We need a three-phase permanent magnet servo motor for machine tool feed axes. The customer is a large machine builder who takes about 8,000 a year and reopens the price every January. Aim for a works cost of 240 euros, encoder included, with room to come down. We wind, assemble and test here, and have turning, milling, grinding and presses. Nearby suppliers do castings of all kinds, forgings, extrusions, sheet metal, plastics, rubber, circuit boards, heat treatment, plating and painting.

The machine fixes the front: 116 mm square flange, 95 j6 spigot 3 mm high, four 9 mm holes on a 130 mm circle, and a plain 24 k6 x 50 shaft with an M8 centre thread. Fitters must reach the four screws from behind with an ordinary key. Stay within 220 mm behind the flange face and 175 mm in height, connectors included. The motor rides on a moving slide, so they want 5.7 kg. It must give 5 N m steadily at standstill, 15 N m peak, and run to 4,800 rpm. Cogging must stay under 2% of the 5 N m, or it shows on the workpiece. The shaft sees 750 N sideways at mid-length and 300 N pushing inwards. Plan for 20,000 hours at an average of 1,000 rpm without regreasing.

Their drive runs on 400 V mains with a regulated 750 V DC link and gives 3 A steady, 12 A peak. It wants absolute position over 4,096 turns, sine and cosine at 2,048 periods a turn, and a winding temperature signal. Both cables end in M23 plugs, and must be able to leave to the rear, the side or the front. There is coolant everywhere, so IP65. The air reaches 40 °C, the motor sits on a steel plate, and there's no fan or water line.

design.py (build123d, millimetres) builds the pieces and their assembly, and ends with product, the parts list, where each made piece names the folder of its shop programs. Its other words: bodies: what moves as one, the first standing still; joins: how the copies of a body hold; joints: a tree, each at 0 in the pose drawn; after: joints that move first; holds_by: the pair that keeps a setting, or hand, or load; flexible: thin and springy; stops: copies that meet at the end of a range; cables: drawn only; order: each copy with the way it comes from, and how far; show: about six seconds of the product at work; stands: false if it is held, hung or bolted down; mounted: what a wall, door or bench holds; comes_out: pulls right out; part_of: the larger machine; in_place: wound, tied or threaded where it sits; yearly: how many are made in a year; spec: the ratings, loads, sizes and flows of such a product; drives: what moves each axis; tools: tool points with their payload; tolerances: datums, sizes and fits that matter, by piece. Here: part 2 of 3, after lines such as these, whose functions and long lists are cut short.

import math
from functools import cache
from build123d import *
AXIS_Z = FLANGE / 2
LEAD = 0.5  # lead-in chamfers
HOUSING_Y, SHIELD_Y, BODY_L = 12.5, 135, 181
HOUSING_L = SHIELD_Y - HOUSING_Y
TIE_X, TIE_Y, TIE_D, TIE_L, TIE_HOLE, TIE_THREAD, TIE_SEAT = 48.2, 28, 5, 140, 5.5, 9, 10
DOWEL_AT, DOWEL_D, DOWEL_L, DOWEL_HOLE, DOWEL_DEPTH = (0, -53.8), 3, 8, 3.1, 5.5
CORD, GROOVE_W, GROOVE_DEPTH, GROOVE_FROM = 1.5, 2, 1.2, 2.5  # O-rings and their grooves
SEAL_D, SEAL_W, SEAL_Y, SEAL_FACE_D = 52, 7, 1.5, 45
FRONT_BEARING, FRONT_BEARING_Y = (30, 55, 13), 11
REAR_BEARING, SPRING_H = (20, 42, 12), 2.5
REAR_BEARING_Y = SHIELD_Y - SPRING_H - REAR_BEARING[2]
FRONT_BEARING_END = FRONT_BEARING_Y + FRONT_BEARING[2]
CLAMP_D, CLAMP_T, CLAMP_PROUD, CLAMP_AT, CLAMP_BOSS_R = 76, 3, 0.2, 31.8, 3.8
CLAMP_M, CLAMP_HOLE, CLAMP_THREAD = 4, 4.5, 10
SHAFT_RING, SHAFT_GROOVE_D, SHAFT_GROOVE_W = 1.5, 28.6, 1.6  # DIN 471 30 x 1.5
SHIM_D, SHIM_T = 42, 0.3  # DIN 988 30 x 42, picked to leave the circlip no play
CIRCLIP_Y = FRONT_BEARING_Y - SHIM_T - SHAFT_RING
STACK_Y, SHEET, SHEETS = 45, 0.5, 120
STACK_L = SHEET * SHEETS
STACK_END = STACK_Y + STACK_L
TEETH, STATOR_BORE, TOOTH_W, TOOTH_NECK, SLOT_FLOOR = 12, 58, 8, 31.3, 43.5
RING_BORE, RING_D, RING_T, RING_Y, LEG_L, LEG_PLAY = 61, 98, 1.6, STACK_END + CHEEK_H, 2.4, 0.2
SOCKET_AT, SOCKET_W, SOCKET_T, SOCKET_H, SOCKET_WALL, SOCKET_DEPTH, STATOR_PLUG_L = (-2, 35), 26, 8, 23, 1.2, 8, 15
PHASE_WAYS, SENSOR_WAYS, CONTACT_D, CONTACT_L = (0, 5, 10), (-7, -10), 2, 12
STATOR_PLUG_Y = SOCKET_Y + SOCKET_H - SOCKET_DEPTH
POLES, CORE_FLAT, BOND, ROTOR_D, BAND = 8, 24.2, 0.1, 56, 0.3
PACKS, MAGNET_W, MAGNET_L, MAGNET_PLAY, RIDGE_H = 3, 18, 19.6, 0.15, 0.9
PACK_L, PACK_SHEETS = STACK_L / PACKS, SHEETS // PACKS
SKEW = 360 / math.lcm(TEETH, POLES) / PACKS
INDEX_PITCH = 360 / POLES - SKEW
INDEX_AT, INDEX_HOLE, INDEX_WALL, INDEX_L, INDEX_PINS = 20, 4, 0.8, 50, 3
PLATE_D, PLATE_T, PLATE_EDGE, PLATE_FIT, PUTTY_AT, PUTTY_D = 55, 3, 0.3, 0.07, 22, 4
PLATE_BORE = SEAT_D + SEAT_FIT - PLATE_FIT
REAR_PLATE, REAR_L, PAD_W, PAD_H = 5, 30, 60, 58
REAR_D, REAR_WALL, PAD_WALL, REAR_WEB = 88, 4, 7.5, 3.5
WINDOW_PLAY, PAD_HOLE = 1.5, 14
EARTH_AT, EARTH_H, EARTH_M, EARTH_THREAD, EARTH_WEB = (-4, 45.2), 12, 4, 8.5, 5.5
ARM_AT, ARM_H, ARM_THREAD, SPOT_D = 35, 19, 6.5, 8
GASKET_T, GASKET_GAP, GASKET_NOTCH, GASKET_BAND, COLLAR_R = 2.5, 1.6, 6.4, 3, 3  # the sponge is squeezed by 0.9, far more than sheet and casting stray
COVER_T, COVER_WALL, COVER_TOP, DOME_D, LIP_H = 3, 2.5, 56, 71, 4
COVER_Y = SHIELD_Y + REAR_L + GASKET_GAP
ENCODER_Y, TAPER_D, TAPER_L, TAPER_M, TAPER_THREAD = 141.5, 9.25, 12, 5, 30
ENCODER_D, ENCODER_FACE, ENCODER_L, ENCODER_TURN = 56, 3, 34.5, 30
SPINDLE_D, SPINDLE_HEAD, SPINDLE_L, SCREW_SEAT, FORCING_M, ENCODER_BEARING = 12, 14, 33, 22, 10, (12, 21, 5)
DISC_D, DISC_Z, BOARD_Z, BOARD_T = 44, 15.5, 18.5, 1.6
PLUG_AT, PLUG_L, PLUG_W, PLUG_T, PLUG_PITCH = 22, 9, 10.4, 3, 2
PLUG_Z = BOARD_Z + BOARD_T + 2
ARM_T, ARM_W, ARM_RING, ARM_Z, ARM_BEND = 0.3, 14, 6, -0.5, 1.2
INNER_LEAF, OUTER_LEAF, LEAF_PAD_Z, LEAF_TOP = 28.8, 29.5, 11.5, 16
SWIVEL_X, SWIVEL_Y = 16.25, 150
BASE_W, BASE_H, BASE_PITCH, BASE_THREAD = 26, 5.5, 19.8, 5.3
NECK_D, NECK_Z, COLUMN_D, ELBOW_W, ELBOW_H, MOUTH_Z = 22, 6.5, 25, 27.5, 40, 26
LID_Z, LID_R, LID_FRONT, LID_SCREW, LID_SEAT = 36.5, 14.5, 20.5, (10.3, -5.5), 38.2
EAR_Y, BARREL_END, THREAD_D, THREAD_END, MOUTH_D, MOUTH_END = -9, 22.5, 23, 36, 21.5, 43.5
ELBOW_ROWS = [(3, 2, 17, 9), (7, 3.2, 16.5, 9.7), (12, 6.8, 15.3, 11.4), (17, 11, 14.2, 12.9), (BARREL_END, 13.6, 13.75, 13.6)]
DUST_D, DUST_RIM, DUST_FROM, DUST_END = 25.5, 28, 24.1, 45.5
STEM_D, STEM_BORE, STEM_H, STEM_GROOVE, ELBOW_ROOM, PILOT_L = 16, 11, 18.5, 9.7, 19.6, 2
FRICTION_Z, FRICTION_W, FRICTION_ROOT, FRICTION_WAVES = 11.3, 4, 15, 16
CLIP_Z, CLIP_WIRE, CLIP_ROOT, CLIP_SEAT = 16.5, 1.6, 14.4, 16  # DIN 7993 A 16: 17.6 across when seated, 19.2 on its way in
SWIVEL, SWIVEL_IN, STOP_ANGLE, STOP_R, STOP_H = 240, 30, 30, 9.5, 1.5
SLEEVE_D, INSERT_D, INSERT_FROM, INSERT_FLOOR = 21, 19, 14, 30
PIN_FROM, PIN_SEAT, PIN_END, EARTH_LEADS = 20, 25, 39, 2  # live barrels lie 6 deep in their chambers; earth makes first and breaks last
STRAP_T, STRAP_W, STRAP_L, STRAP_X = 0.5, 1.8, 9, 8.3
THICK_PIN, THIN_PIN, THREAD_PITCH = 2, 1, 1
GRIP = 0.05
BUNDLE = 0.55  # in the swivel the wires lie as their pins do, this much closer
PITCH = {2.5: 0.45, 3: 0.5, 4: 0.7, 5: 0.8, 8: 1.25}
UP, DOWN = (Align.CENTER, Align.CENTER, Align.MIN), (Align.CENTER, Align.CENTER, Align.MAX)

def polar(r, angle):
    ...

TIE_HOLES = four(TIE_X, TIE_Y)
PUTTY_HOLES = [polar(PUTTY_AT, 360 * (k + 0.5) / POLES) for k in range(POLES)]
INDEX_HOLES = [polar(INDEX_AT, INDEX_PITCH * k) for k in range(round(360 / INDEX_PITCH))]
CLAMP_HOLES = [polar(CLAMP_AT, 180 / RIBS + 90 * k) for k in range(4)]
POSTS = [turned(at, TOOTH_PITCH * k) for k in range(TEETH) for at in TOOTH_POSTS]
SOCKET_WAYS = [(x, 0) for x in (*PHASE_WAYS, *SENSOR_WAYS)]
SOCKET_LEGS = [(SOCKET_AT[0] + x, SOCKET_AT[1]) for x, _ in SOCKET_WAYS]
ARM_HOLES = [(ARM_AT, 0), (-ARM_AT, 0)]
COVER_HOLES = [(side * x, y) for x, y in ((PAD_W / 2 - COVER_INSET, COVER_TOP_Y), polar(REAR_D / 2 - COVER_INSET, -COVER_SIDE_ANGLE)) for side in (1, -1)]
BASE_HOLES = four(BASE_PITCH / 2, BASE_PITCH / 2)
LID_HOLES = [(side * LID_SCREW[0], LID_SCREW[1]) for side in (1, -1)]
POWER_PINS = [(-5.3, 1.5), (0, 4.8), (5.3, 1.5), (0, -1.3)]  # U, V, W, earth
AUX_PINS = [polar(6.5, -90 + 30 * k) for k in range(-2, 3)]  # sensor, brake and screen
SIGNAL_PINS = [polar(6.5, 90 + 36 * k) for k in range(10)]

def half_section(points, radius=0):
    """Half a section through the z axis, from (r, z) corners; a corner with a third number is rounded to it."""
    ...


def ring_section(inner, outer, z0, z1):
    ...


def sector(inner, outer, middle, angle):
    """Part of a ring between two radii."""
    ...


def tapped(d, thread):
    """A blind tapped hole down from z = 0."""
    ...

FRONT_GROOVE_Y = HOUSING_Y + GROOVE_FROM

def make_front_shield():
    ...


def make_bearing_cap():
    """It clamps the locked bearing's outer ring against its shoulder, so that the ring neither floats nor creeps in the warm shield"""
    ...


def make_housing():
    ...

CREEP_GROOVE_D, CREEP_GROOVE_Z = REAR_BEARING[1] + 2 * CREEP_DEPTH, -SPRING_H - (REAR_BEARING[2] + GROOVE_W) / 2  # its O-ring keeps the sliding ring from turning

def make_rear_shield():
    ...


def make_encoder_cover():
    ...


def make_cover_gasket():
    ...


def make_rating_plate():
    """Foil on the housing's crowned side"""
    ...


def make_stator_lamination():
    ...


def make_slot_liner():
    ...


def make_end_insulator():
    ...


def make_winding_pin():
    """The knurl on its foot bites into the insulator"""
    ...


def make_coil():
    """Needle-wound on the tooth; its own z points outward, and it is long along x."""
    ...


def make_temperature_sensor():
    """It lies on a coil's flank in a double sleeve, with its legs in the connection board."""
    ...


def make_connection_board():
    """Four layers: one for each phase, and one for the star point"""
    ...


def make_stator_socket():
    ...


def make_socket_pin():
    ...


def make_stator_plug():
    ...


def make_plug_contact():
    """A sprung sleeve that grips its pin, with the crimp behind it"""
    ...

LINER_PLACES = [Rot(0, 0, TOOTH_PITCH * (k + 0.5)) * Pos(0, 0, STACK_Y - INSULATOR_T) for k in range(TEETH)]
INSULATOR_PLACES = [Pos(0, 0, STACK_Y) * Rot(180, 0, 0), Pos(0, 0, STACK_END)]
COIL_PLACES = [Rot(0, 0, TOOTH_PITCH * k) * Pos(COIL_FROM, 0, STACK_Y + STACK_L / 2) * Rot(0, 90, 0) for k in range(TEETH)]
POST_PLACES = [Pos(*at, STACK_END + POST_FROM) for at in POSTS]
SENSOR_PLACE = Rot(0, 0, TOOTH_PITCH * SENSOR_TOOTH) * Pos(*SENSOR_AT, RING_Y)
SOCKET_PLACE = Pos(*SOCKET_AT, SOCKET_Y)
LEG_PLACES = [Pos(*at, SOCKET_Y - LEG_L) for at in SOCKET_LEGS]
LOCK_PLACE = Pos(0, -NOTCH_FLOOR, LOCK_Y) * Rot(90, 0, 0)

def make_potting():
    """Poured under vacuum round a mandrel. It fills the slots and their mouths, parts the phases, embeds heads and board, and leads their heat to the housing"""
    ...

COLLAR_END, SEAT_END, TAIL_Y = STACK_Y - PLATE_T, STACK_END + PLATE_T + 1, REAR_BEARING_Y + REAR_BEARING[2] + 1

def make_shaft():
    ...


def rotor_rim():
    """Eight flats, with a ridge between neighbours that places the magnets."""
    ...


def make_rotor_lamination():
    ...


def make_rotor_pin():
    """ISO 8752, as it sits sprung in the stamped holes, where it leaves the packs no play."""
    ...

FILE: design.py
def make_bonding_film():
    """One turn of epoxy film round a pack; it sets the magnets' bond line, and cures with the band"""
    with BuildPart() as film:
        with BuildSketch():
            offset(rotor_rim(), BOND)
            add(rotor_rim(), mode=Mode.SUBTRACT)
        extrude(amount=PACK_L)
    return film.part


def make_magnet():
    """The same loaf is bought with its north or its south pole on the curved face."""
    with BuildPart() as magnet:
        with BuildSketch() as loaf:
            Circle(ROTOR_D / 2)
            with Locations((CORE_FLAT + BOND, 0)):
                Rectangle(ROTOR_D, MAGNET_W, align=(Align.MIN, Align.CENTER), mode=Mode.INTERSECT)
            chamfer(loaf.vertices(), 0.3)
        extrude(amount=MAGNET_L)
    return magnet.part


def make_rotor_band():
    with BuildPart() as band:
        revolve(ring_section(ROTOR_D, ROTOR_D + 2 * BAND, 0, STACK_L), Axis.Z)
    return band.part


def make_balancing_plate():
    """Its holes take the balancing putty."""
    with BuildPart() as plate:
        revolve(ring_section(PLATE_BORE, PLATE_D, 0, PLATE_T), Axis.Z)
        chamfer(plate.edges().filter_by(GeomType.CIRCLE), PLATE_EDGE)
        with Locations(*PUTTY_HOLES):
            Hole(PUTTY_D / 2)
    return plate.part


# ---------------------------------------------------------------- bearings, rings, seals and screws

def make_bearing_ring(size, inner):
    """The inner ring with its raceway, or the outer ring in one piece with the balls and both seals"""
    bore, outside, width = size
    deep, pitch = (outside - bore) / 2, (outside + bore) / 4
    ball, land, seal = 0.28 * deep, bore / 2 + 0.32 * deep, 0.08 * width
    with BuildPart() as ring:
        revolve(ring_section(*((bore, 2 * land) if inner else (2 * land + 0.5, outside)), 0, width), Axis.Z)
        chamfer([e for e in ring.edges().filter_by(GeomType.CIRCLE) if abs(2 * e.radius - (bore if inner else outside)) < 0.01], round(0.06 * deep, 1))
        if inner:
            with Locations((0, 0, width / 2)):
                Torus(pitch, ball + 0.02, mode=Mode.SUBTRACT)
        else:
            for z0, z1 in ((0, 0.3), (0.3 + seal, width - 0.3 - seal), (width - 0.3, width)):
                revolve(ring_section(bore, outside - 0.64 * deep, z0, z1), Axis.Z, mode=Mode.SUBTRACT)
            with Locations((0, 0, width / 2)):
                with PolarLocations(pitch, round(1.8 * pitch / ball)):
                    Sphere(ball, rotation=(0, 90, 0))
    return ring.part


def make_circlip(groove, back, thick):
    """DIN 471, as it sits in its groove: widest at its back, with two eyes."""
    eye = groove / 2 + back * 0.7
    gap = math.degrees(back * 0.8 / eye)
    with BuildPart() as clip:
        with BuildSketch():
            with Locations((0, -back / 4)):
                Circle(groove / 2 + back * 0.75)
            with Locations(polar(eye, 90 - gap), polar(eye, 90 + gap)):
                Circle(back * 0.72)
                Circle(back * 0.28, mode=Mode.SUBTRACT)
            Circle(groove / 2, mode=Mode.SUBTRACT)
            add(sector(groove / 4, groove, 90, gap), mode=Mode.SUBTRACT)
        extrude(amount=thick)
    return clip.part


def make_shaft_shim():
    with BuildPart() as shim:
        revolve(ring_section(FRONT_BEARING[0] + 0.1, SHIM_D, 0, SHIM_T), Axis.Z)
    return shim.part


def make_wave_spring():
    """Three waves, 3.8 high when free; it presses the sliding bearing forward with about 160 N."""
    thick, steps = 0.5, 36
    rise = (SPRING_H + 0.08 - thick) / 2
    rims = [Edge.make_spline([Vector(*polar(r, 360 * k / steps), rise * (1 + polar(1, 1080 * k / steps)[0]) - 0.04) for k in range(steps)], periodic=True) for r in (15.5, 20.5)]
    with BuildPart() as spring:
        extrude(Face.make_surface_from_curves(*rims), thick, dir=(0, 0, 1))
    return spring.part


def make_shaft_seal():
    bore, face = FRONT_BEARING[0] / 2, SEAL_FACE_D / 2
    with BuildPart() as seal:
        revolve(half_section([(face, 0), (SEAL_D / 2 + 0.1, 0), (SEAL_D / 2 + 0.1, SEAL_W - 0.6), (SEAL_D / 2 - 0.5, SEAL_W), (face, SEAL_W), (face, 5.5), (face - 0.8, 5.5), (face - 0.8, 2.2),
                              (bore + 2.6, 2.2), (bore + 2.2, 3.2), (bore + 2.2, 6), (bore + 0.9, 6), (bore - 0.1, 4.9), (bore - 0.1, 4.6), (bore + 1, 2.4), (bore + 0.2, 1.6), (bore + 0.2, 0.8), (face, 0.8)]), Axis.Z)
    return seal.part


def make_seal_face():
    with BuildPart() as face:
        revolve(ring_section(FRONT_BEARING[0] + 1.6, SEAL_FACE_D, 0, 0.8), Axis.Z)
    return face.part


def make_o_ring(bore, cord=CORD):
    with BuildPart() as ring:
        Torus((bore + cord) / 2, cord / 2)
    return ring.part


def make_cap_screw(d, length):
    """ISO 4762"""
    head, key = {3: (5.5, 2.5), 4: (7, 3), 5: (8.5, 4)}[d]
    with BuildPart() as screw:
        revolve(half_section([(0, -length), (0.38 * d, -length), (d / 2, 0.12 * d - length), (d / 2, 0), (head / 2, 0), (head / 2, 0.9 * d), (head / 2 - 0.08 * d, d), (0, d)]), Axis.Z)
        with BuildSketch(Plane.XY.offset(d)):
            RegularPolygon(key / 2, 6, major_radius=False)
        extrude(amount=-0.55 * d, mode=Mode.SUBTRACT)
    return screw.part


def make_button_screw(d, length):
    """ISO 7380"""
    head, high, key = {2.5: (4.7, 1.4, 1.5), 3: (5.7, 1.65, 2)}[d]
    with BuildPart() as screw:
        with BuildSketch(Plane.XZ):
            with BuildLine():
                Polyline((0.2 * head, high), (0, high), (0, -length), (0.38 * d, -length), (d / 2, 0.12 * d - length), (d / 2, 0), (head / 2, 0), (head / 2, 0.15 * high))
                RadiusArc((0.2 * head, high), (head / 2, 0.15 * high), 0.6 * head)
            make_face()
        revolve(axis=Axis.Z)
        with BuildSketch(Plane.XY.offset(high)):
            RegularPolygon(key / 2, 6, major_radius=False)
        extrude(amount=-0.6 * high, mode=Mode.SUBTRACT)
    return screw.part


def make_dowel():
    with BuildPart() as pin:
        Cylinder(DOWEL_D / 2, DOWEL_L, align=UP)
        chamfer(pin.edges().filter_by(GeomType.CIRCLE), DOWEL_D / 10)
    return pin.part


LUG_T, LUG_L, WASHER_T = 0.8, 11, 0.5  # DIN 46234 4-1 under a spring washer


def make_earth_washer():
    """DIN 137, pressed flat"""
    with BuildPart() as washer:
        revolve(ring_section(4.3, 9, 0, WASHER_T), Axis.Z)
    return washer.part


def make_earth_lug():
    with BuildPart() as lug:
        Cylinder(4, LUG_T, align=UP)
        Box(LUG_L - 4, 3.2, LUG_T, align=(Align.MIN, Align.CENTER, Align.MIN))
        with BuildSketch(Plane.YZ.offset(LUG_L - 5)):
            with Locations((0, 1.7)):
                Circle(1.7)
                Circle(0.9, mode=Mode.SUBTRACT)
        extrude(amount=5)
        Hole(2.15)
    return lug.part


# ---------------------------------------------------------------- encoder (bought)

def make_encoder_spindle():
    """With the central screw eased, a screw in the forcing thread bears on its head and draws the taper."""
    r, head, bore = SPINDLE_D / 2, SPINDLE_HEAD / 2, TAPER_M / 2 + 0.15
    with BuildPart() as spindle:
        revolve(half_section([(bore, 1 - TAPER_L), (TAPER_D / 2 - (TAPER_L - 1) / 20, 1 - TAPER_L), (TAPER_D / 2 + 0.1, 2), (r, 2), (r, DISC_Z - 2), (r + 1.2, DISC_Z - 2), (r + 1.2, DISC_Z - 1),
                              (r + 5, DISC_Z - 1), (r + 5, DISC_Z), (r, DISC_Z), (r, BOARD_Z - 1), (head, BOARD_Z), (head, SPINDLE_L),
                              (FORCING_M / 2, SPINDLE_L), (FORCING_M / 2, SCREW_SEAT), (bore, SCREW_SEAT)]), Axis.Z)
    return spindle.part


def make_code_disc():
    with BuildPart() as disc:
        revolve(ring_section(SPINDLE_D, DISC_D, 0, 1), Axis.Z)
    return disc.part


def make_encoder_body():
    r, seat = ENCODER_D / 2, ENCODER_BEARING[1] / 2
    with BuildPart() as body:
        revolve(half_section([(seat, ENCODER_FACE), (r - LEAD, ENCODER_FACE), (r, ENCODER_FACE + LEAD), (r, BOARD_Z), (r - 3, BOARD_Z), (r - 3, ENCODER_FACE + 4),
                              (seat + 3, ENCODER_FACE + 4), (seat + 3, DISC_Z - 2), (seat, DISC_Z - 2)]), Axis.Z)
        # two pads carry the torque arm's inner leaves
        with BuildSketch(Plane.XY.offset(LEAF_PAD_Z)):
            with PolarLocations(INNER_LEAF, 2, 90 + ENCODER_TURN):
                Rectangle(2.5, ARM_W, align=(Align.MAX, Align.CENTER))
        extrude(amount=LEAF_TOP - LEAF_PAD_Z)
    return body.part


def make_light_source():
    with BuildPart() as lamp:
        Cylinder(3.5, 5, align=UP)
        with Locations((0, 0, 3.5)):
            Sphere(3)
    return lamp.part


def make_encoder_board():
    """With its scanning chip and mask below, and above its chips and the keyed socket."""
    with BuildPart() as board:
        revolve(ring_section(SPINDLE_HEAD + 1.5, ENCODER_D - 2, 0, BOARD_T), Axis.Z)
        with Locations((0, -19)):
            Box(9, 7, 1.6, align=DOWN)
        with BuildSketch(Plane.XY.offset(BOARD_T)):
            with Locations((-16, 11)):
                Rectangle(9, 9)
            with Locations((16, 9), (13, 17)):
                Rectangle(6, 4)
            with Locations((0, 13)):
                with GridLocations(3, 1, 4, 1):
                    Rectangle(1.3, 2)
        extrude(amount=1.2)
        with Locations((0, PLUG_AT - 1, BOARD_T)):
            Box(PLUG_W + 1.2, 6, PLUG_T + 1, align=(Align.CENTER, Align.MIN, Align.MIN))
        with Locations((0, PLUG_AT, PLUG_Z - BOARD_Z)):
            add(make_encoder_plug(PLUG_W), mode=Mode.SUBTRACT)
    return board.part


def make_encoder_plug(width=PLUG_W + GRIP):
    with BuildPart() as plug:
        Box(width, PLUG_L, PLUG_T, align=(Align.CENTER, Align.MIN, Align.CENTER))
        with Locations((PLUG_PITCH, 0, PLUG_T / 2)):
            Box(1.5, PLUG_L, 0.5, align=(Align.CENTER, Align.MIN, Align.MIN))
    return plug.part


def make_turn_counter():
    """The case of the three-stage gear train that counts 4,096 turns."""
    with BuildPart() as case:
        with BuildSketch():
            add(sector(8, 24, 270, 170))
            with PolarLocations(16, 2, 185, 340):
                Circle(8)
        extrude(amount=8)
        with PolarLocations(16, 3, 210, 180):
            Cylinder(6, 11, align=UP)
    return case.part


def make_encoder_cap():
    r, high = ENCODER_D / 2, ENCODER_L - BOARD_Z
    with BuildPart() as cap:
        revolve(half_section([(r - 1, 0), (r, 0), (r, high, 2), (FORCING_M / 2 + 1, high), (FORCING_M / 2 + 1, high - 1), (r - 1, high - 1, 1)]), Axis.Z)
        with Locations((0, r, 0)):
            Box(PLUG_W + 2.5, 8, BOARD_T + PLUG_T + 2, align=UP, mode=Mode.SUBTRACT)
    return cap.part


def make_torque_arm():
    """A gimbal of spring strip, stiff only against turning. Two leaves riveted to the encoder give along y, two with feet give along x,
    and the ring between them gives along the shaft: 0.1 sideways or 0.5 lengthwise takes under 10 N. The feet's slots let the encoder be aligned."""
    root, foot, toe, top = ENCODER_D / 2 - 4, SHIELD_Y + ARM_H - ENCODER_Y, ARM_AT + 3.7, ARM_Z + ARM_T
    inside, outside = ARM_BEND, ARM_BEND + ARM_T
    with BuildPart() as inner:
        extrude(half_section([(root, ARM_Z), (INNER_LEAF + ARM_T, ARM_Z, outside), (INNER_LEAF + ARM_T, LEAF_TOP), (INNER_LEAF, LEAF_TOP), (INNER_LEAF, top, inside), (root, top)]), ARM_W / 2, both=True)
        with Locations(*[(INNER_LEAF + ARM_T, side * ARM_W / 4, (LEAF_PAD_Z + LEAF_TOP) / 2) for side in (1, -1)]):
            Cylinder(1.5, 0.4, rotation=(0, 90, 0), align=UP)
    with BuildPart() as outer:
        extrude(half_section([(root, ARM_Z), (OUTER_LEAF + ARM_T, ARM_Z, outside), (OUTER_LEAF + ARM_T, foot, inside), (toe, foot), (toe, foot + ARM_T),
                              (OUTER_LEAF, foot + ARM_T, outside), (OUTER_LEAF, top, inside), (root, top)]), ARM_W / 2, both=True)
        with BuildSketch(Plane.XY.offset(foot)):
            with Locations((ARM_AT, 0)):
                SlotOverall(6, 3.2, rotation=90)
        extrude(amount=ARM_T, mode=Mode.SUBTRACT)
    with BuildPart() as arm:
        revolve(ring_section(ENCODER_D - 2 * ARM_RING - 1, ENCODER_D - 1, ARM_Z, top), Axis.Z)
        with PolarLocations(0, 2):
            add(outer.part)
        with PolarLocations(0, 2, 90):
            add(inner.part)
    return arm.part


# ---------------------------------------------------------------- connectors (bought)

MOUTH = Plane((0, 0, MOUTH_Z), x_dir=(-1, 0, 0), z_dir=(0, 1, 0))


def make_connector_flange():
    r = STEM_D / 2
    with BuildPart() as flange:
        with BuildSketch():
            RectangleRounded(BASE_W, BASE_W, 3)
        extrude(amount=BASE_H)
        fillet(flange.edges().group_by(Axis.Z)[-1], 0.5)
        revolve(half_section([(0, -PILOT_L), (PAD_HOLE / 2 - 0.4, -PILOT_L), (PAD_HOLE / 2 - 0.05, LEAD - PILOT_L), (PAD_HOLE / 2 - 0.05, 1), (NECK_D / 2, 1), (NECK_D / 2, NECK_Z), (r, NECK_Z),
                              (r, STEM_H - LEAD), (r - LEAD, STEM_H), (0, STEM_H)]), Axis.Z)
        with BuildSketch(Plane.XY.offset(NECK_Z)):
            add(sector(r - 1, STOP_R, 180, STOP_ANGLE))
        extrude(amount=STOP_H)
        revolve(ring_section(STEM_D - 2 * GROOVE_DEPTH, NECK_D, STEM_GROOVE - GROOVE_W / 2, STEM_GROOVE + GROOVE_W / 2), Axis.Z, mode=Mode.SUBTRACT)
        revolve(ring_section(FRICTION_ROOT, NECK_D, FRICTION_Z, FRICTION_Z + FRICTION_W), Axis.Z, mode=Mode.SUBTRACT)
        with Locations((0, 0, CLIP_Z)):
            Torus((CLIP_ROOT + CLIP_WIRE) / 2 + 0.05, CLIP_WIRE / 2 + 0.05, mode=Mode.SUBTRACT)
        revolve(ring_section(17, 17 + 2 * GROOVE_W, 0, GROOVE_DEPTH), Axis.Z, mode=Mode.SUBTRACT)
        Hole(STEM_BORE / 2)
        # the leads slide over both ends of the bore
        fillet([e for e in flange.edges().filter_by(GeomType.CIRCLE) if abs(e.radius - STEM_BORE / 2) < 0.01], 0.9)
        with Locations(*BASE_HOLES):
            Hole(1.6)
    return flange.part


def make_tolerance_ring():
    """Its waves are squeezed by 0.1 in the elbow's bare bore: they hold the elbow with 2 N m, and earth it through the flange"""
    r, wave = FRICTION_ROOT / 2, 0.45
    with BuildPart() as ring:
        extrude(sector(r, r + 0.2, 180, 350), FRICTION_W, dir=(0, 0, 1))
        with BuildSketch(Plane.XY.offset(0.6)):
            with PolarLocations(r + 0.18, FRICTION_WAVES, 180 / FRICTION_WAVES):
                Ellipse(wave, 0.9)
            Circle(r + 0.1, mode=Mode.SUBTRACT)
        extrude(amount=FRICTION_W - 1.2)
    return ring.part


def make_swivel_circlip():
    """A round wire ring without lugs; a sleeve pushes it over the stem through the open lid"""
    with BuildPart() as ring:
        Torus((CLIP_ROOT + CLIP_WIRE) / 2, CLIP_WIRE / 2, major_angle=340)
    return ring.part


def elbow_section(y, shoulder, below, belly):
    """Across the mouth's axis at y: the radius of the upper corners, the depth under the axis, the radius of the lower corners."""
    with BuildSketch(MOUTH.offset(y)) as section:
        with Locations((0, -below)):
            Rectangle(ELBOW_W, below + ELBOW_H - MOUTH_Z, align=(Align.CENTER, Align.MIN))
        fillet(section.vertices().group_by(Axis.Y)[0], belly)
        fillet(section.vertices().group_by(Axis.Y)[-1], shoulder)
    return section.sketch


@cache
def elbow_skin():
    """Square-shouldered at the back, and round at the mouth."""
    with BuildPart() as skin:
        loft([elbow_section(*row) for row in ELBOW_ROWS])
        extrude(elbow_section(*ELBOW_ROWS[0]), 4 + LID_R, dir=(0, -1, 0))
    return skin.part


def make_elbow():
    with BuildPart() as elbow:
        add(elbow_skin())
        # the column at the back, and the ears of the lid screws
        with BuildSketch() as plan:
            with Locations((0, EAR_Y)):
                RectangleRounded(ELBOW_W + 0.2, 2 * BARREL_END, 3.8, align=(Align.CENTER, Align.MIN))
            Circle(COLUMN_D / 2)
            fillet([v for v in plan.vertices() if abs(v.Y - EAR_Y) < 0.01 and abs(v.X) < COLUMN_D / 2 - 3], 1.5)
        extrude(amount=ELBOW_H + 1, mode=Mode.INTERSECT)
        revolve(half_section([(0, NECK_Z), (NECK_D / 2, NECK_Z), (NECK_D / 2, NECK_Z + 3), (COLUMN_D / 2, NECK_Z + 8), (COLUMN_D / 2, LID_Z), (0, LID_Z)]), Axis.Z)
        with Locations((0, LID_FRONT, LID_Z)):
            Box(2 * ELBOW_W, 2 * ELBOW_W, ELBOW_H, align=(Align.CENTER, Align.MAX, Align.MIN), mode=Mode.SUBTRACT)
        # bores, and the track of the swivel's stop
        revolve(half_section([(0, NECK_Z), (STEM_D / 2 + 0.35, NECK_Z), (STEM_D / 2 + 0.03, NECK_Z + 0.8), (STEM_D / 2 + 0.03, CLIP_SEAT - 0.65), (STEM_D / 2 + 0.68, CLIP_SEAT),
                              (ELBOW_ROOM / 2, CLIP_SEAT), (ELBOW_ROOM / 2, LID_Z), (0, LID_Z)]), Axis.Z, mode=Mode.SUBTRACT)
        with BuildSketch(Plane.XY.offset(NECK_Z)):
            add(sector(1, STOP_R + 0.2, 270, SWIVEL + STOP_ANGLE))
        extrude(amount=STOP_H + 0.2, mode=Mode.SUBTRACT)
        with BuildSketch(MOUTH):
            Circle(INSERT_D / 2 - 1)
        extrude(amount=INSERT_FROM, mode=Mode.SUBTRACT)
        with BuildSketch(MOUTH.offset(INSERT_FROM)):
            Circle(SLEEVE_D / 2 - 0.5)
        extrude(amount=BARREL_END, mode=Mode.SUBTRACT)
        with Locations(*[(x, y, LID_Z) for x, y in LID_HOLES]):
            add(tapped(2.5, 5.5), mode=Mode.SUBTRACT)
    return elbow.part


def make_elbow_lid():
    with BuildPart() as lid:
        with BuildSketch(Plane.XY.offset(LID_Z)):
            Circle(LID_R)
            with Locations((0, LID_SCREW[1] - 1)):
                Rectangle(2 * LID_R + 2, LID_FRONT - LID_SCREW[1] + 1, align=(Align.CENTER, Align.MIN))
        extrude(amount=ELBOW_H - LID_Z + 1)
        add(elbow_skin(), mode=Mode.INTERSECT)
        revolve(half_section([(LID_R - 3, ELBOW_H), (LID_R, ELBOW_H - 0.6, 1.5), (LID_R + 0.3, LID_Z + 1), (LID_R + 1, LID_Z + 1), (LID_R + 1, ELBOW_H + 1), (LID_R - 3, ELBOW_H + 1)]).rotate(Axis.Z, 210), Axis.Z, 120, mode=Mode.SUBTRACT)
        with Locations((0, 0, LID_Z)):
            Cone(ELBOW_ROOM / 2 - 0.4, ELBOW_ROOM / 2 - 0.05, 1, align=DOWN)
        # screw pockets, two slots, a notch at the back, and the arrow that points to the mouth
        with Locations(*[(x, y, LID_SEAT) for x, y in LID_HOLES]):
            Cylinder(2.9, 3, align=UP, mode=Mode.SUBTRACT)
            Hole(1.35)
        with BuildSketch(Plane.XY.offset(ELBOW_H)):
            for side in (1, -1):
                add(sector(LID_R - 3.2, LID_R - 1.6, 270 + side * 18, 24))
        extrude(amount=-1.8, mode=Mode.SUBTRACT)
        with Locations((0, -LID_R, LID_Z + 1)):
            Box(3, 1.6, ELBOW_H - LID_Z, align=UP, mode=Mode.SUBTRACT)
        with BuildSketch(Plane.XY.offset(ELBOW_H - 1.5)) as arrow:
            Polygon((-3.6, 9), (3.6, 9), (0, LID_FRONT - 0.5), align=None)
            fillet(arrow.vertices(), 0.6)
        extrude(amount=1.8)
    return lid.part


def make_mouth_sleeve():
    """Thread M23 x 1 for the cable plug's nut."""
    with BuildPart() as sleeve:
        revolve(half_section([(INSERT_D / 2, INSERT_FROM), (SLEEVE_D / 2 - 0.5, INSERT_FROM), (SLEEVE_D / 2 - 0.5, BARREL_END), (THREAD_D / 2, BARREL_END), (THREAD_D / 2, THREAD_END - 0.7), (MOUTH_D / 2, THREAD_END),
                              (MOUTH_D / 2, MOUTH_END - LEAD), (MOUTH_D / 2 - LEAD, MOUTH_END), (INSERT_D / 2 + 0.3, MOUTH_END), (INSERT_D / 2, MOUTH_END - LEAD)]), Axis.Z)
    return sleeve.part


def pin_chamber(d):
    with BuildPart() as chamber:
        revolve(half_section([(0, INSERT_FROM), (d / 2 + 0.4, INSERT_FROM), (d / 2 + 0.4, PIN_SEAT), ((d - GRIP) / 2, PIN_SEAT), ((d - GRIP) / 2, MOUTH_END), (0, MOUTH_END)]), Axis.Z)
    return chamber.part


def make_power_insert():
    with BuildPart() as insert:
        revolve(ring_section(0, INSERT_D + GRIP, INSERT_FROM, MOUTH_END - 1), Axis.Z)
        with BuildSketch(Plane.XY.offset(INSERT_FLOOR)):
            Circle(INSERT_D / 2 - 0.9)
            with Locations((-6.5, 6), (6.5, 6)):
                Rectangle(4, 4, mode=Mode.SUBTRACT)
            add(sector(4.6, 7.9, 270, 150), mode=Mode.SUBTRACT)
        extrude(amount=MOUTH_END, mode=Mode.SUBTRACT)
        with BuildSketch(Plane.XY.offset(INSERT_FLOOR + 4)):
            add(sector(4.6, 7.9, 270, 150))
        extrude(amount=MOUTH_END, mode=Mode.SUBTRACT)
        # a flute in the wall beside each thin pin
        with Locations(*[(x, y, INSERT_FLOOR + 4) for x, y in AUX_PINS]):
            Cylinder(2.5, MOUTH_END, align=UP, mode=Mode.SUBTRACT)
        # a collar round the earth pin, and ribs between the phases
        with BuildSketch(Plane.XY.offset(INSERT_FLOOR)):
            with Locations(POWER_PINS[3]):
                for angle in (0, 60, 120, 180):
                    Rectangle(INSERT_D, 0.6, rotation=angle, align=(Align.MIN, Align.CENTER))
                Circle(2.9)
                Circle(2.3, mode=Mode.SUBTRACT)
            Circle(INSERT_D / 2 - 0.5, mode=Mode.INTERSECT)
        extrude(amount=3)
        for pins, d in ((POWER_PINS, THICK_PIN), (AUX_PINS, THIN_PIN)):
            with Locations(*pins):
                add(pin_chamber(d), mode=Mode.SUBTRACT)
        # the earth spring's bed, across the back and along both flanks
        with Locations((*POWER_PINS[3], INSERT_FROM)):
            Box(2 * INSERT_D, STRAP_W + 0.1, STRAP_T, align=UP, mode=Mode.SUBTRACT)
            Cylinder(THICK_PIN + 0.35, STRAP_T, align=UP, mode=Mode.SUBTRACT)
            with PolarLocations(STRAP_X, 2):
                Box(2, STRAP_W + 0.1, STRAP_L + 1, align=(Align.MIN, Align.CENTER, Align.MIN), mode=Mode.SUBTRACT)
    return insert.part


def make_signal_insert():
    with BuildPart() as insert:
        revolve(ring_section(0, INSERT_D + GRIP, INSERT_FROM, MOUTH_END - 1), Axis.Z)
        with BuildSketch(Plane.XY.offset(INSERT_FLOOR)):
            Circle(7.8)
            with Locations(*SIGNAL_PINS):
                Circle(2.2)
            # the keyed boss in the middle
            Circle(4, mode=Mode.SUBTRACT)
            with Locations((0, 3.5)):
                Rectangle(2.8, 2.4, mode=Mode.SUBTRACT)
            add(sector(0.1, 2.4, 270, 220))
            with Locations((0, 1)):
                Rectangle(1, 2.6)
        extrude(amount=MOUTH_END, mode=Mode.SUBTRACT)
        with Locations(*SIGNAL_PINS):
            add(pin_chamber(THIN_PIN), mode=Mode.SUBTRACT)
    return insert.part


def make_pin(d, start=PIN_FROM, end=PIN_END):
    """A crimp contact; its barrel stops on the floor of its chamber."""
    with BuildPart() as pin:
        revolve(half_section([(0, start), (d / 2 + 0.3, start), (d / 2 + 0.3, PIN_SEAT), (d / 2, PIN_SEAT), (d / 2, end, 0.4 * d), (0, end)]), Axis.Z)
    return pin.part


def make_earth_spring():
    """Its eye grips the earth pin's barrel, and its two legs press on the nickel-plated bore of the shell"""
    crest = INSERT_D / 2 + 0.1
    with BuildPart() as spring:
        extrude(half_section([(0, 0), (STRAP_X + STRAP_T, 0), (STRAP_X + STRAP_T, 2), (crest, STRAP_L - 2), (crest - 0.6, STRAP_L), (crest - 0.6 - STRAP_T, STRAP_L),
                              (crest - STRAP_T, STRAP_L - 2), (STRAP_X, 2), (STRAP_X, STRAP_T), (0, STRAP_T)]), STRAP_W / 2, both=True)
        mirror(about=Plane.YZ)
        Cylinder(THICK_PIN + 0.3, STRAP_T, align=UP)
        Hole((THICK_PIN + 0.6 - GRIP) / 2)
    return spring.part


def make_dust_cap():
    """It screws on until it meets the sleeve's end, and then squeezes the mouth's O-ring by a fifth."""
    with BuildPart() as cap:
        revolve(half_section([(THREAD_D / 2 + 0.3, DUST_FROM), (DUST_D / 2, DUST_FROM), (DUST_D / 2, DUST_END - 1.8), (DUST_RIM / 2, DUST_END - 1.8), (DUST_RIM / 2, DUST_END, 0.6), (0, DUST_END),
                              (0, MOUTH_END), (THREAD_D / 2, MOUTH_END), (THREAD_D / 2, DUST_FROM + 1)]), Axis.Z)
    return cap.part


# ---------------------------------------------------------------- places

def on_axis(y, turn=0):
    """A piece on the shaft's axis, with its origin y behind the flange face."""
    return Plane((0, y, AXIS_Z), x_dir=(-1, 0, 0), z_dir=(0, 1, 0)).location * Rot(0, 0, turn)


def on_pad(side):
    """side: 1 for the power connector, -1 for the encoder's."""
    return Pos(side * SWIVEL_X, SWIVEL_Y, AXIS_Z + PAD_H)


def in_mouth(side):
    return on_pad(side) * MOUTH.location


def on_encoder(z=0):
    return on_axis(ENCODER_Y + z, -ENCODER_TURN)


def magnet_places(first):
    """Every other pole of each pack, from the first or the second."""
    return [on_axis(STACK_Y + PACK_L * pack + (PACK_L - MAGNET_L) / 2, SKEW * pack + 360 * k / POLES) for pack in range(PACKS) for k in range(first, POLES, 2)]


SIDES = (1, -1)
FRONT_RING, REAR_RING, CREEP_RING, SWIVEL_RING, PAD_RING, MOUTH_RING = 96, 98, 42, 13.5, 17, 23  # bores of the O-rings


# ---------------------------------------------------------------- wiring

# Each connector's leads lie loose in its stem and make a loop in the encoder room. The loop gives the swivel its slack,
# and with the plug or lug off it lets the contacts reach out of the mouth, where they are latched into the insert.
LOOP_TOP, LOOP_FLOOR, BEND = SHIELD_Y + 27, SHIELD_Y + 6, 5.5
REARWARD, FORWARD, UPWARD = (0, 0, 1), (0, 0, -1), (0, 1, 0)


def via(body, place, point, way):
    """A point of a cable and its direction, both given in the coordinates of a place."""
    at = (place * Pos(*point)).position
    ahead = (place * Pos(*(Vector(point) + Vector(way).normalized()))).position - at
    return [body, [round(v, 2) for v in at], [round(v, 3) for v in ahead]]


def inside(x, y, z, way):
    return via("frame", on_axis(0), (x, y, z), way)


def to_pin(side, pin, barrel=PIN_FROM):
    """Up through the pad and the swivel, and round the elbow to a pin's barrel."""
    dx, dy, elbow = -pin[0] * BUNDLE, -pin[1] * BUNDLE, "power elbow" if side > 0 else "encoder elbow"
    return [via("frame", on_pad(side), (dx, dy, -PAD_WALL), (0, 0, 1)), via(elbow, on_pad(side), (dx, dy, STEM_H - 1), (0, 0, 1)),
            *[via(elbow, in_mouth(side), (*pin, z), REARWARD) for z in (INSERT_FROM - 3, barrel)]]


def under_pad(side, pin):
    """Where a pin's lead enters the pad, across and along the motor."""
    return pin[0] * BUNDLE - side * SWIVEL_X, SWIVEL_Y - pin[1] * BUNDLE


def stator_lead(way, pin, top, rise):
    """From the stator plug rearward, across, forward again and up to the power connector; top and rise keep neighbours apart."""
    x, (across, along) = SOCKET_AT[0] + way, under_pad(1, pin)
    return [inside(x, SOCKET_AT[1], STATOR_PLUG_Y + 1 + CONTACT_L, REARWARD), inside(x, SOCKET_AT[1], top - BEND, REARWARD),
            inside((x + across) / 2, SOCKET_AT[1] + rise / 2, top, (across - x, rise, 0)), inside(across, SOCKET_AT[1] + rise, along + BEND, FORWARD),
            inside(across, SOCKET_AT[1] + rise + BEND, along, UPWARD), *to_pin(1, pin)]

def earth_lead():
    (x, y), (across, along), level = EARTH_AT, under_pad(1, POWER_PINS[3]), SHIELD_Y + EARTH_H + 1.7
    return [inside(x + LUG_L, y, level, (1, 0, 0)), inside(x + LUG_L + BEND, y, level + BEND, REARWARD), inside(x + LUG_L, y, LOOP_TOP, (-1, 0, 0)),
            inside(across + BEND, y, LOOP_TOP, (-1, 0, 0)), inside(across, y, along + BEND, FORWARD), *to_pin(1, POWER_PINS[3], INSERT_FROM - 1)]


def encoder_wire(k):
    """Out of the plug, forward beside the encoder, and round to the pad."""
    column, row = (2, 1, 0, 0, 1, 2, 3, 4, 4, 3)[k] - 2, -1 if 3 <= k <= 7 else 1
    across, along = under_pad(-1, SIGNAL_PINS[k])
    return [via("frame", on_encoder(PLUG_Z), (PLUG_PITCH * column, PLUG_AT + PLUG_L, 0.7 * row), UPWARD),
            *[via("frame", on_encoder(z), (1.3 * column, PLUG_AT + PLUG_L + 4 + 0.7 * row, 0), FORWARD) for z in (PLUG_Z - 4, LOOP_FLOOR + 4 - ENCODER_Y)],
            inside(SWIVEL_X + 1.3 * column, 36, LOOP_FLOOR - 0.7 * row, UPWARD), inside(across, 42.5, (LOOP_FLOOR + along) / 2, (0, 1, 1.5)), *to_pin(-1, SIGNAL_PINS[k])]


def copies(piece, last, first=1):
    return [f"{piece}-{k}" for k in range(first, last + 1)]


def put(names, way, travel):
    return {"put": [names] if isinstance(names, str) else names, "from": list(way), "travel": travel}


def fit(r, z, nominal, band, **more):
    """A round face that is drawn with the radius r, and held to a band of its nominal diameter."""
    return {"at": [r, 0, z], "size": [round(nominal + deviation - 2 * r, 3) for deviation in band], **more}


if __name__ == "__main__":
    stator_sheet, rotor_sheet, magnet, coil, liner = make_stator_lamination(), make_rotor_lamination(), make_magnet(), make_coil(), make_slot_liner()
    insulator, plate, film, dowel = make_end_insulator(), make_balancing_plate(), make_bonding_film(), make_dowel()
    flange, elbow, lid, sleeve, dust_cap = make_connector_flange(), make_elbow(), make_elbow_lid(), make_mouth_sleeve(), make_dust_cap()
    tie_screw, pad_screw, cover_screw, arm_screw, lid_screw = make_cap_screw(TIE_D, TIE_L), make_button_screw(3, 10), make_cap_screw(3, 10), make_cap_screw(3, 6), make_button_screw(2.5, 6)
    thick_pin, thin_pin, winding_pin, socket_pin, plug_contact = make_pin(THICK_PIN), make_pin(THIN_PIN), make_winding_pin(), make_socket_pin(), make_plug_contact()
    cap_screw, rotor_pin, tolerance_ring, swivel_clip = make_cap_screw(CLAMP_M, 12), make_rotor_pin(), make_tolerance_ring(), make_swivel_circlip()
    assembly = Compound(children=[
        on_axis(0) * make_front_shield(),  # Front shield-1
        on_axis(HOUSING_Y) * make_housing(),  # Housing-1
        on_axis(SHIELD_Y) * make_rear_shield(),  # Rear shield-1
        on_axis(COVER_Y) * make_encoder_cover(),  # Encoder cover-1
        on_axis(COVER_Y - (GASKET_T + GASKET_GAP) / 2) * make_cover_gasket(),  # Cover gasket-1
        on_axis(HOUSING_Y + HOUSING_L / 2, 180) * make_rating_plate(),  # Rating plate-1
        *[on_axis(STACK_Y + SHEET * k) * stator_sheet for k in range(SHEETS)],  # Stator lamination
        *[on_axis(0) * place * liner for place in LINER_PLACES],  # Slot liner
        *[on_axis(0) * place * insulator for place in INSULATOR_PLACES],  # End insulator
        *[on_axis(0) * place * winding_pin for place in POST_PLACES],  # Winding pin
        *[on_axis(0) * place * coil for place in COIL_PLACES],  # Coil
        on_axis(0) * SENSOR_PLACE * make_temperature_sensor(),  # Temperature sensor-1
        on_axis(RING_Y) * make_connection_board(),  # Connection board-1
        on_axis(0) * SOCKET_PLACE * make_stator_socket(),  # Stator socket-1
        *[on_axis(0) * place * socket_pin for place in LEG_PLACES],  # Socket pin
        on_axis(STATOR_PLUG_Y) * Pos(*SOCKET_AT) * make_stator_plug(),  # Stator plug-1
        *[on_axis(STATOR_PLUG_Y + 1) * Pos(*at) * plug_contact for at in SOCKET_LEGS],  # Plug contact
        on_axis(0) * make_potting(),  # Potting-1
        on_axis(0) * make_shaft(),  # Shaft-1
        *[on_axis(y) * plate for y in (COLLAR_END, STACK_END)],  # Balancing plate
        *[on_axis(STACK_Y + SHEET * k, -INDEX_PITCH * (k // PACK_SHEETS)) * rotor_sheet for k in range(SHEETS)],  # Rotor lamination
        *[on_axis(STACK_Y + (STACK_L - INDEX_L) / 2) * Pos(*at) * rotor_pin for at in INDEX_HOLES[::len(INDEX_HOLES) // INDEX_PINS]],  # Rotor pin
        *[on_axis(STACK_Y + PACK_L * pack, SKEW * pack) * film for pack in range(PACKS)],  # Bonding film
        *[place * magnet for place in magnet_places(0)],  # Magnet
        *[place * magnet for place in magnet_places(1)],  # South magnet
        on_axis(STACK_Y) * make_rotor_band(),  # Rotor band-1
        on_axis(FRONT_BEARING_Y) * make_bearing_ring(FRONT_BEARING, True),  # Front bearing inner ring-1
        on_axis(FRONT_BEARING_Y) * make_bearing_ring(FRONT_BEARING, False),  # Front bearing outer ring-1
        on_axis(REAR_BEARING_Y) * make_bearing_ring(REAR_BEARING, True),  # Rear bearing inner ring-1
        on_axis(REAR_BEARING_Y) * make_bearing_ring(REAR_BEARING, False),  # Rear bearing outer ring-1
        on_axis(FRONT_BEARING_END) * make_bearing_cap(),  # Bearing cap-1
        *[on_axis(FRONT_BEARING_END + CLAMP_T) * Pos(*at) * cap_screw for at in CLAMP_HOLES],  # Bearing cap screw
        on_axis(FRONT_BEARING_Y - SHIM_T) * make_shaft_shim(),  # Shaft shim-1
        on_axis(CIRCLIP_Y) * make_circlip(SHAFT_GROOVE_D, 3.5, SHAFT_RING),  # Shaft circlip-1
        on_axis(SHIELD_Y - SPRING_H) * make_wave_spring(),  # Wave spring-1
        on_axis(SEAL_Y) * make_shaft_seal(),  # Shaft seal-1
        on_axis(SEAL_Y) * make_seal_face(),  # Seal face-1
        on_axis(FRONT_GROOVE_Y + GROOVE_W / 2) * make_o_ring(FRONT_RING),  # Front O-ring-1
        on_axis(SHIELD_Y - GROOVE_FROM - GROOVE_W / 2) * make_o_ring(REAR_RING),  # Rear O-ring-1
        on_axis(SHIELD_Y + CREEP_GROOVE_Z + GROOVE_W / 2) * make_o_ring(CREEP_RING),  # Creep O-ring-1
        *[on_axis(y - DOWEL_L / 2) * Pos(*DOWEL_AT) * dowel for y in (HOUSING_Y, SHIELD_Y)],  # Dowel
        on_axis(0) * LOCK_PLACE * dowel,  # Stator pin-1
        *[on_axis(SHIELD_Y + TIE_SEAT) * Pos(*at) * tie_screw for at in TIE_HOLES],  # Tie screw
        *[on_axis(COVER_Y + COVER_T) * Pos(*at) * cover_screw for at in COVER_HOLES],  # Cover screw
        on_axis(SHIELD_Y + EARTH_H) * Pos(*EARTH_AT) * make_earth_lug(),  # Earth lug-1
        on_axis(SHIELD_Y + EARTH_H + LUG_T) * Pos(*EARTH_AT) * make_earth_washer(),  # Earth washer-1
        on_axis(SHIELD_Y + EARTH_H + LUG_T + WASHER_T) * Pos(*EARTH_AT) * make_cap_screw(EARTH_M, 8),  # Earth screw-1
        on_encoder() * make_encoder_body(),  # Encoder body-1
        on_encoder() * make_encoder_spindle(),  # Encoder spindle-1
        *[on_encoder(ENCODER_FACE + (ENCODER_BEARING[2] + 0.5) * k) * make_bearing_ring(ENCODER_BEARING, True) for k in range(2)],  # Encoder bearing inner ring
        *[on_encoder(ENCODER_FACE + (ENCODER_BEARING[2] + 0.5) * k) * make_bearing_ring(ENCODER_BEARING, False) for k in range(2)],  # Encoder bearing outer ring
        on_encoder(DISC_Z) * make_code_disc(),  # Code disc-1
        on_encoder(ENCODER_FACE + 4) * Pos(0, -19) * make_light_source(),  # Light source-1
        on_encoder(BOARD_Z) * make_encoder_board(),  # Encoder board-1
        on_encoder(BOARD_Z + BOARD_T) * make_turn_counter(),  # Turn counter-1
        on_encoder(BOARD_Z) * make_encoder_cap(),  # Encoder cap-1
        on_axis(ENCODER_Y) * make_torque_arm(),  # Torque arm-1
        on_encoder(PLUG_Z) * Pos(0, PLUG_AT) * make_encoder_plug(),  # Encoder plug-1
        on_encoder(SCREW_SEAT) * make_cap_screw(TAPER_M, 50),  # Encoder screw-1
        *[on_axis(SHIELD_Y + ARM_H + ARM_T) * Pos(*at) * arm_screw for at in ARM_HOLES],  # Arm screw
        *[on_pad(side) * Rot(0, 0, 90 - 90 * side) * flange for side in SIDES],  # Connector flange
        *[on_pad(side) * Pos(0, 0, GROOVE_DEPTH / 2) * make_o_ring(PAD_RING) for side in SIDES],  # Pad O-ring
        *[on_pad(side) * Pos(*at, BASE_H) * pad_screw for side in SIDES for at in BASE_HOLES],  # Pad screw
        *[on_pad(side) * Pos(0, 0, STEM_GROOVE) * make_o_ring(SWIVEL_RING) for side in SIDES],  # Swivel O-ring
        *[on_pad(side) * Pos(0, 0, FRICTION_Z) * tolerance_ring for side in SIDES],  # Tolerance ring
        *[on_pad(side) * elbow for side in SIDES],  # Elbow
        *[on_pad(side) * Pos(0, 0, CLIP_Z) * swivel_clip for side in SIDES],  # Swivel circlip
        *[on_pad(side) * lid for side in SIDES],  # Elbow lid
        *[on_pad(side) * Pos(*at, LID_SEAT) * lid_screw for side in SIDES for at in LID_HOLES],  # Lid screw
        *[in_mouth(side) * sleeve for side in SIDES],  # Mouth sleeve
        *[in_mouth(side) * Pos(0, 0, (BARREL_END + DUST_FROM) / 2) * make_o_ring(MOUTH_RING, 2) for side in SIDES],  # Mouth O-ring
        in_mouth(1) * make_power_insert(),  # Power insert-1
        in_mouth(-1) * make_signal_insert(),  # Signal insert-1
        *[in_mouth(1) * Pos(*at) * thick_pin for at in POWER_PINS[:3]],  # Power pin
        in_mouth(1) * Pos(*POWER_PINS[3]) * make_pin(THICK_PIN, INSERT_FROM - 1, PIN_END + EARTH_LEADS),  # Earth pin-1
        in_mouth(1) * Pos(*POWER_PINS[3], INSERT_FROM) * make_earth_spring(),  # Earth spring-1
        *[in_mouth(side) * Pos(*at) * thin_pin for side, pins in ((1, AUX_PINS), (-1, SIGNAL_PINS)) for at in pins],  # Signal pin
        *[in_mouth(side) * dust_cap for side in SIDES],  # Dust cap
    ])

BLACK = "#45424b paint"
ENCODER = "optical multiturn absolute encoder, 2048 lines, taper shaft 9.25, 12 V 0.15 A"
SHELL = "M23 angled receptacle shell"
HEADER = "keyed board header, 3 + 2 poles, 630 V 16 A"
FRONT, REAR, ABOVE, BELOW = (0, -1, 0), (0, 1, 0), (0, 0, 1), (0, 0, -1)
STATOR_SHEETS, ROTOR_SHEETS, ROTOR_PINS = copies("Stator lamination", SHEETS), copies("Rotor lamination", SHEETS), copies("Rotor pin", INDEX_PINS)
MAGNETS = [name for pair in zip(copies("Magnet", PACKS * POLES // 2), copies("South magnet", PACKS * POLES // 2)) for name in pair]
ROTOR_PACKS = [(ROTOR_SHEETS[PACK_SHEETS * k:PACK_SHEETS * (k + 1)], f"Bonding film-{k + 1}", MAGNETS[POLES * k:POLES * (k + 1)]) for k in range(PACKS)]
COILS, WINDING_PINS = copies("Coil", TEETH), copies("Winding pin", len(POSTS))
SOCKET_PINS, PLUG_CONTACTS = copies("Socket pin", len(SOCKET_WAYS)), copies("Plug contact", len(SOCKET_WAYS))
PINS = {1: [*copies("Power pin", 3), "Earth pin-1", *copies("Signal pin", len(AUX_PINS))], 2: copies("Signal pin", len(AUX_PINS) + len(SIGNAL_PINS), len(AUX_PINS) + 1)}
INSERTS = {1: "Power insert-1", 2: "Signal insert-1"}
ELBOW_PARTS = {n: [f"Elbow-{n}", f"Elbow lid-{n}", f"Mouth sleeve-{n}", f"Mouth O-ring-{n}", *copies("Lid screw", 2 * n, 2 * n - 1), INSERTS[n], *PINS[n]] for n in (1, 2)}
ENCODER_TURNING = ["Encoder spindle-1", "Code disc-1", *copies("Encoder bearing inner ring", 2)]
FRONT_BEARING_MID, REAR_BEARING_MID, STACK_MID = FRONT_BEARING_Y + FRONT_BEARING[2] / 2, REAR_BEARING_Y + REAR_BEARING[2] / 2, STACK_Y + STACK_L / 2
ENCODER_FIXED = ["Encoder body-1", *copies("Encoder bearing outer ring", 2), "Light source-1", "Encoder board-1", "Turn counter-1", "Encoder cap-1", "Torque arm-1"]

product = {
    "name": "Three-phase permanent magnet servo motor, 116 mm flange, 5 N m",
    "yearly": 8000,
    "part_of": "machine tool feed axis",
    "stands": False,
    "mounted": ["Front shield-1"],
    "pieces": {
        "Front shield": {"folder": "front_shield", "material": "aluminium A380", "finish": "aluminium"},
        "Housing": {"folder": "housing", "material": "aluminium 6063-T6", "finish": BLACK},
        "Rear shield": {"folder": "rear_shield", "material": "aluminium A380", "finish": BLACK},
        "Encoder cover": {"folder": "encoder_cover", "material": "aluminium A380", "finish": BLACK},
        "Cover gasket": {"folder": "cover_gasket", "material": "foam", "finish": "black rubber"},  # closed-cell NBR sponge, which bears oil and coolant
        "Stator lamination": {"folder": "stator_lamination", "material": "electrical steel M400-50A", "finish": "steel"},
        "End insulator": {"folder": "end_insulator", "material": "PPS-GF40", "finish": "#b9a37c plastic"},
        "Shaft": {"folder": "shaft", "material": "steel C45", "finish": "steel"},
        "Rotor lamination": {"folder": "rotor_lamination", "material": "electrical steel M400-50A", "finish": "steel"},
        "Balancing plate": {"folder": "balancing_plate", "material": "aluminium 6061-T6", "finish": "aluminium"},
        "Bearing cap": {"folder": "bearing_cap", "material": "structural steel S355", "finish": "zinc steel"},
        "Connection board": {"folder": "connection_board", "material": "FR4", "finish": "#1d6b3a plastic"},
        # bought as wire and wound on its tooth; the volts are those of the whole star, in which a coil sees 77 V at most, and the drive limits the current
        "Coil": {"bought": "enamelled copper winding wire 0.63, grade 2, class 180, 12.6 m, 75 turns, 600 V 3 A", "material": "copper", "finish": "copper", "grams": 36, "flexible": True},
        "Slot liner": {"bought": "creased aramid paper slot liner 0.25, class 155", "material": "aramid paper", "finish": "#efe6c4 plastic", "grams": 0.5, "flexible": True},
        "Magnet": {"bought": "NdFeB loaf magnet N38SH 18 x 19.6 x 3.7, north outward, nickel plated", "material": "NdFeB", "finish": "nickel", "grams": 8.4},
        "South magnet": {"bought": "NdFeB loaf magnet N38SH 18 x 19.6 x 3.7, south outward, nickel plated", "material": "NdFeB", "finish": "nickel", "grams": 8.4},
        "Rotor pin": {"bought": f"slotted spring pin ISO 8752 {INDEX_HOLE} x {INDEX_L}", "material": "spring steel", "finish": "blackened steel", "grams": 3},
        "Bonding film": {"bought": "heat-curing epoxy resin tape 0.1 x 20, class 180", "material": "epoxy resin", "finish": "#a8443a plastic", "grams": 0.4, "flexible": True},
        "Rotor band": {"bought": "resin-impregnated glass banding tape 0.3", "material": "glass fibre", "finish": "#cdbf8a plastic", "grams": 5},
        "Temperature sensor": {"bought": "KTY84-130 temperature sensor in sleeve", "finish": "#2d5fa8 plastic", "grams": 0.5},
        "Winding pin": {"bought": "tinned terminal pin 1 x 13 with knurled foot, 16 A", "material": "phosphor bronze", "finish": "tin", "grams": 0.1},
        "Stator socket": {"bought": HEADER, "material": "PA6-GF30 V0", "finish": "#2f3136 plastic", "grams": 4.9},
        "Socket pin": {"bought": HEADER, "material": "brass C360", "finish": "tin", "grams": 0.2},
        "Stator plug": {"bought": "keyed crimp plug, 3 + 2 poles, 630 V 16 A", "material": "PA6-GF30 V0", "finish": "white plastic", "grams": 2.5},
        "Plug contact": {"bought": "crimp socket contact 1.2 mm, 16 A", "material": "phosphor bronze", "finish": "tin", "grams": 0.3},
        "Potting": {"bought": "filled epoxy potting resin, class 180, 0.8 W/m K", "material": "epoxy resin", "finish": "#6b4a2b plastic", "grams": 219},
        "Front bearing inner ring": {"bought": "ball bearing 6006-2RS C3 30 x 55 x 13", "finish": "steel", "material": "bearing steel 100Cr6", "grams": 36},
        "Front bearing outer ring": {"bought": "ball bearing 6006-2RS C3 30 x 55 x 13", "finish": "steel", "material": "bearing steel 100Cr6", "grams": 80},
        "Rear bearing inner ring": {"bought": "ball bearing 6004-2RS C3 20 x 42 x 12", "finish": "steel", "material": "bearing steel 100Cr6", "grams": 21},
        "Rear bearing outer ring": {"bought": "ball bearing 6004-2RS C3 20 x 42 x 12", "finish": "steel", "material": "bearing steel 100Cr6", "grams": 48},
        "Shaft shim": {"bought": "shim ring DIN 988 30 x 42 x 0.3", "material": "spring steel", "finish": "steel", "grams": 1.6},
        "Shaft circlip": {"bought": "circlip DIN 471 30 x 1.5", "material": "spring steel", "finish": "blackened steel", "grams": 3.3, "flexible": True},
        "Wave spring": {"bought": "wave spring washer 31 x 41 x 0.5, free height 3.8, 160 N", "material": "spring steel", "finish": "blackened steel", "grams": 2.2, "flexible": True},
        "Shaft seal": {"bought": "radial shaft seal 30 x 52 x 7 FKM", "material": "rubber FKM", "finish": "#7a3230 rubber", "grams": 13},
        "Seal face": {"bought": "radial shaft seal 30 x 52 x 7 FKM", "material": "stainless steel 304", "finish": "steel", "grams": 5},
        "Front O-ring": {"bought": f"ORING {FRONT_RING}x{CORD}", "material": "rubber FKM"},
        "Rear O-ring": {"bought": f"ORING {REAR_RING}x{CORD}", "material": "rubber FKM"},
        "Creep O-ring": {"bought": f"ORING {CREEP_RING}x{CORD}", "material": "rubber FKM"},
        "Pad O-ring": {"bought": f"ORING {PAD_RING}x{CORD}", "material": "rubber FKM"},
        "Swivel O-ring": {"bought": f"ORING {SWIVEL_RING}x{CORD}", "material": "rubber FKM"},
        "Mouth O-ring": {"bought": f"ORING {MOUTH_RING}x2", "material": "rubber FKM"},
        "Dowel": {"bought": f"ISO2338 {DOWEL_D}x{DOWEL_L}"},
        "Stator pin": {"bought": f"ISO2338 {DOWEL_D}x{DOWEL_L}"},
        "Tie screw": {"bought": f"long socket cap screw M{TIE_D} x {TIE_L}, 8.8, zinc flake", "material": "bolt steel 23MnB4", "finish": "blackened steel", "grams": 23,
                      "threads": [{"male": True, "d": TIE_D, "pitch": PITCH[TIE_D], "from": [0, 0, 22 - TIE_L], "to": [0, 0, -TIE_L]}]},
        "Cover screw": {"bought": "ISO4762 M3x10", "finish": "blackened steel"},
        "Arm screw": {"bought": "ISO4762 M3x6"},
        "Earth screw": {"bought": "ISO4762 M4x8"},
        "Earth washer": {"bought": "DIN137 M4"},
        "Encoder screw": {"bought": "ISO4762 M5x50"},
        "Bearing cap screw": {"bought": "ISO4762 M4x12"},
        "Pad screw": {"bought": "ISO7380 M3x10", "finish": "blackened steel"},
        "Lid screw": {"bought": "ISO7380 M2.5x6", "finish": "blackened steel"},
        "Earth lug": {"bought": "ring terminal DIN 46234 4-1, protective earth", "material": "copper", "finish": "tin", "grams": 0.6},
        "Rating plate": {"bought": "self-adhesive rating plate foil 70 x 40", "material": "PET", "finish": "#c9cacc plastic", "grams": 0.6},
        "Encoder body": {"bought": ENCODER, "material": "aluminium 6061-T6", "finish": "aluminium", "grams": 42},
        "Encoder spindle": {"bought": ENCODER, "material": "stainless steel 304", "finish": "steel", "grams": 27,
                            "threads": [{"male": False, "d": FORCING_M, "pitch": 1, "from": [0, 0, SPINDLE_L], "to": [0, 0, SCREW_SEAT + 2]}]},
        "Encoder bearing inner ring": {"bought": ENCODER, "finish": "steel", "grams": 2},
        "Encoder bearing outer ring": {"bought": ENCODER, "finish": "steel", "grams": 4},
        "Code disc": {"bought": ENCODER, "material": "glass", "finish": "clear", "grams": 3.5},
        "Light source": {"bought": ENCODER, "finish": "#8c1d18 plastic", "grams": 0.5},
        "Encoder board": {"bought": ENCODER, "finish": "#1d6b3a plastic", "grams": 9},
        "Turn counter": {"bought": ENCODER, "finish": "white plastic", "grams": 10},
        "Encoder cap": {"bought": ENCODER, "material": "aluminium 6061-T6", "finish": "aluminium", "grams": 13},
        "Torque arm": {"bought": ENCODER, "material": "stainless spring steel 301", "finish": "steel", "grams": 4.5},
        "Encoder plug": {"bought": "keyed board plug, 2 x 5 poles, pitch 2", "finish": "white plastic", "grams": 0.6},
        # flange, shell, lid, circlip and their rings are sold as one swivelling receptacle; they are listed apart, as the flange is screwed down first
        "Connector flange": {"bought": "M23 swivel flange 26 x 26", "material": "zinc", "finish": BLACK, "grams": 26},
        "Elbow": {"bought": SHELL, "material": "zinc", "finish": BLACK, "grams": 60,
                  "threads": [{"male": False, "d": 2.5, "pitch": PITCH[2.5], "from": [x, y, LID_Z], "to": [x, y, LID_Z - 5.5]} for x, y in LID_HOLES]},
        "Mouth sleeve": {"bought": SHELL, "material": "zinc", "finish": "nickel", "grams": 17,
                         "threads": [{"male": True, "d": THREAD_D, "pitch": THREAD_PITCH, "from": [0, 0, DUST_FROM + 1], "to": [0, 0, THREAD_END]}]},
        "Elbow lid": {"bought": "M23 receptacle lid with bonded seal", "material": "zinc", "finish": BLACK, "grams": 17},
        "Swivel circlip": {"bought": "round wire snap ring DIN 7993 A 16", "material": "spring steel", "finish": "blackened steel", "grams": 0.7, "flexible": True},
        "Tolerance ring": {"bought": "tolerance ring 16 x 4, slip torque 2 N m", "material": "stainless spring steel 301", "finish": "steel", "grams": 0.4, "flexible": True},
        "Power insert": {"bought": "M23 power insert, 4 + 5 poles, 630 V 16 A", "material": "PA6-GF30 V0", "finish": "#9a9b96 plastic", "grams": 7},
        "Signal insert": {"bought": "M23 signal insert, 10 poles, 50 V 3 A", "material": "PA6-GF30 V0", "finish": "#9a9b96 plastic", "grams": 7},
        "Power pin": {"bought": "crimp pin 2 mm, 16 A", "material": "brass C360", "finish": "gold", "grams": 0.7},
        "Earth pin": {"bought": "leading protective earth crimp pin 2 mm, 16 A", "material": "brass C360", "finish": "gold", "grams": 0.9},
        "Earth spring": {"bought": "protective earth spring of the M23 power insert", "material": "phosphor bronze", "finish": "tin", "grams": 0.3, "flexible": True},
        "Signal pin": {"bought": "crimp pin 1 mm, 3 A", "material": "brass C360", "finish": "gold", "grams": 0.2},
        "Dust cap": {"bought": "threaded dust cap M23 x 1", "material": "PA6", "finish": "#38353d plastic", "grams": 3.5,
                     "threads": [{"male": False, "d": THREAD_D, "pitch": THREAD_PITCH, "from": [0, 0, DUST_FROM], "to": [0, 0, THREAD_END + 1]}]},
    },
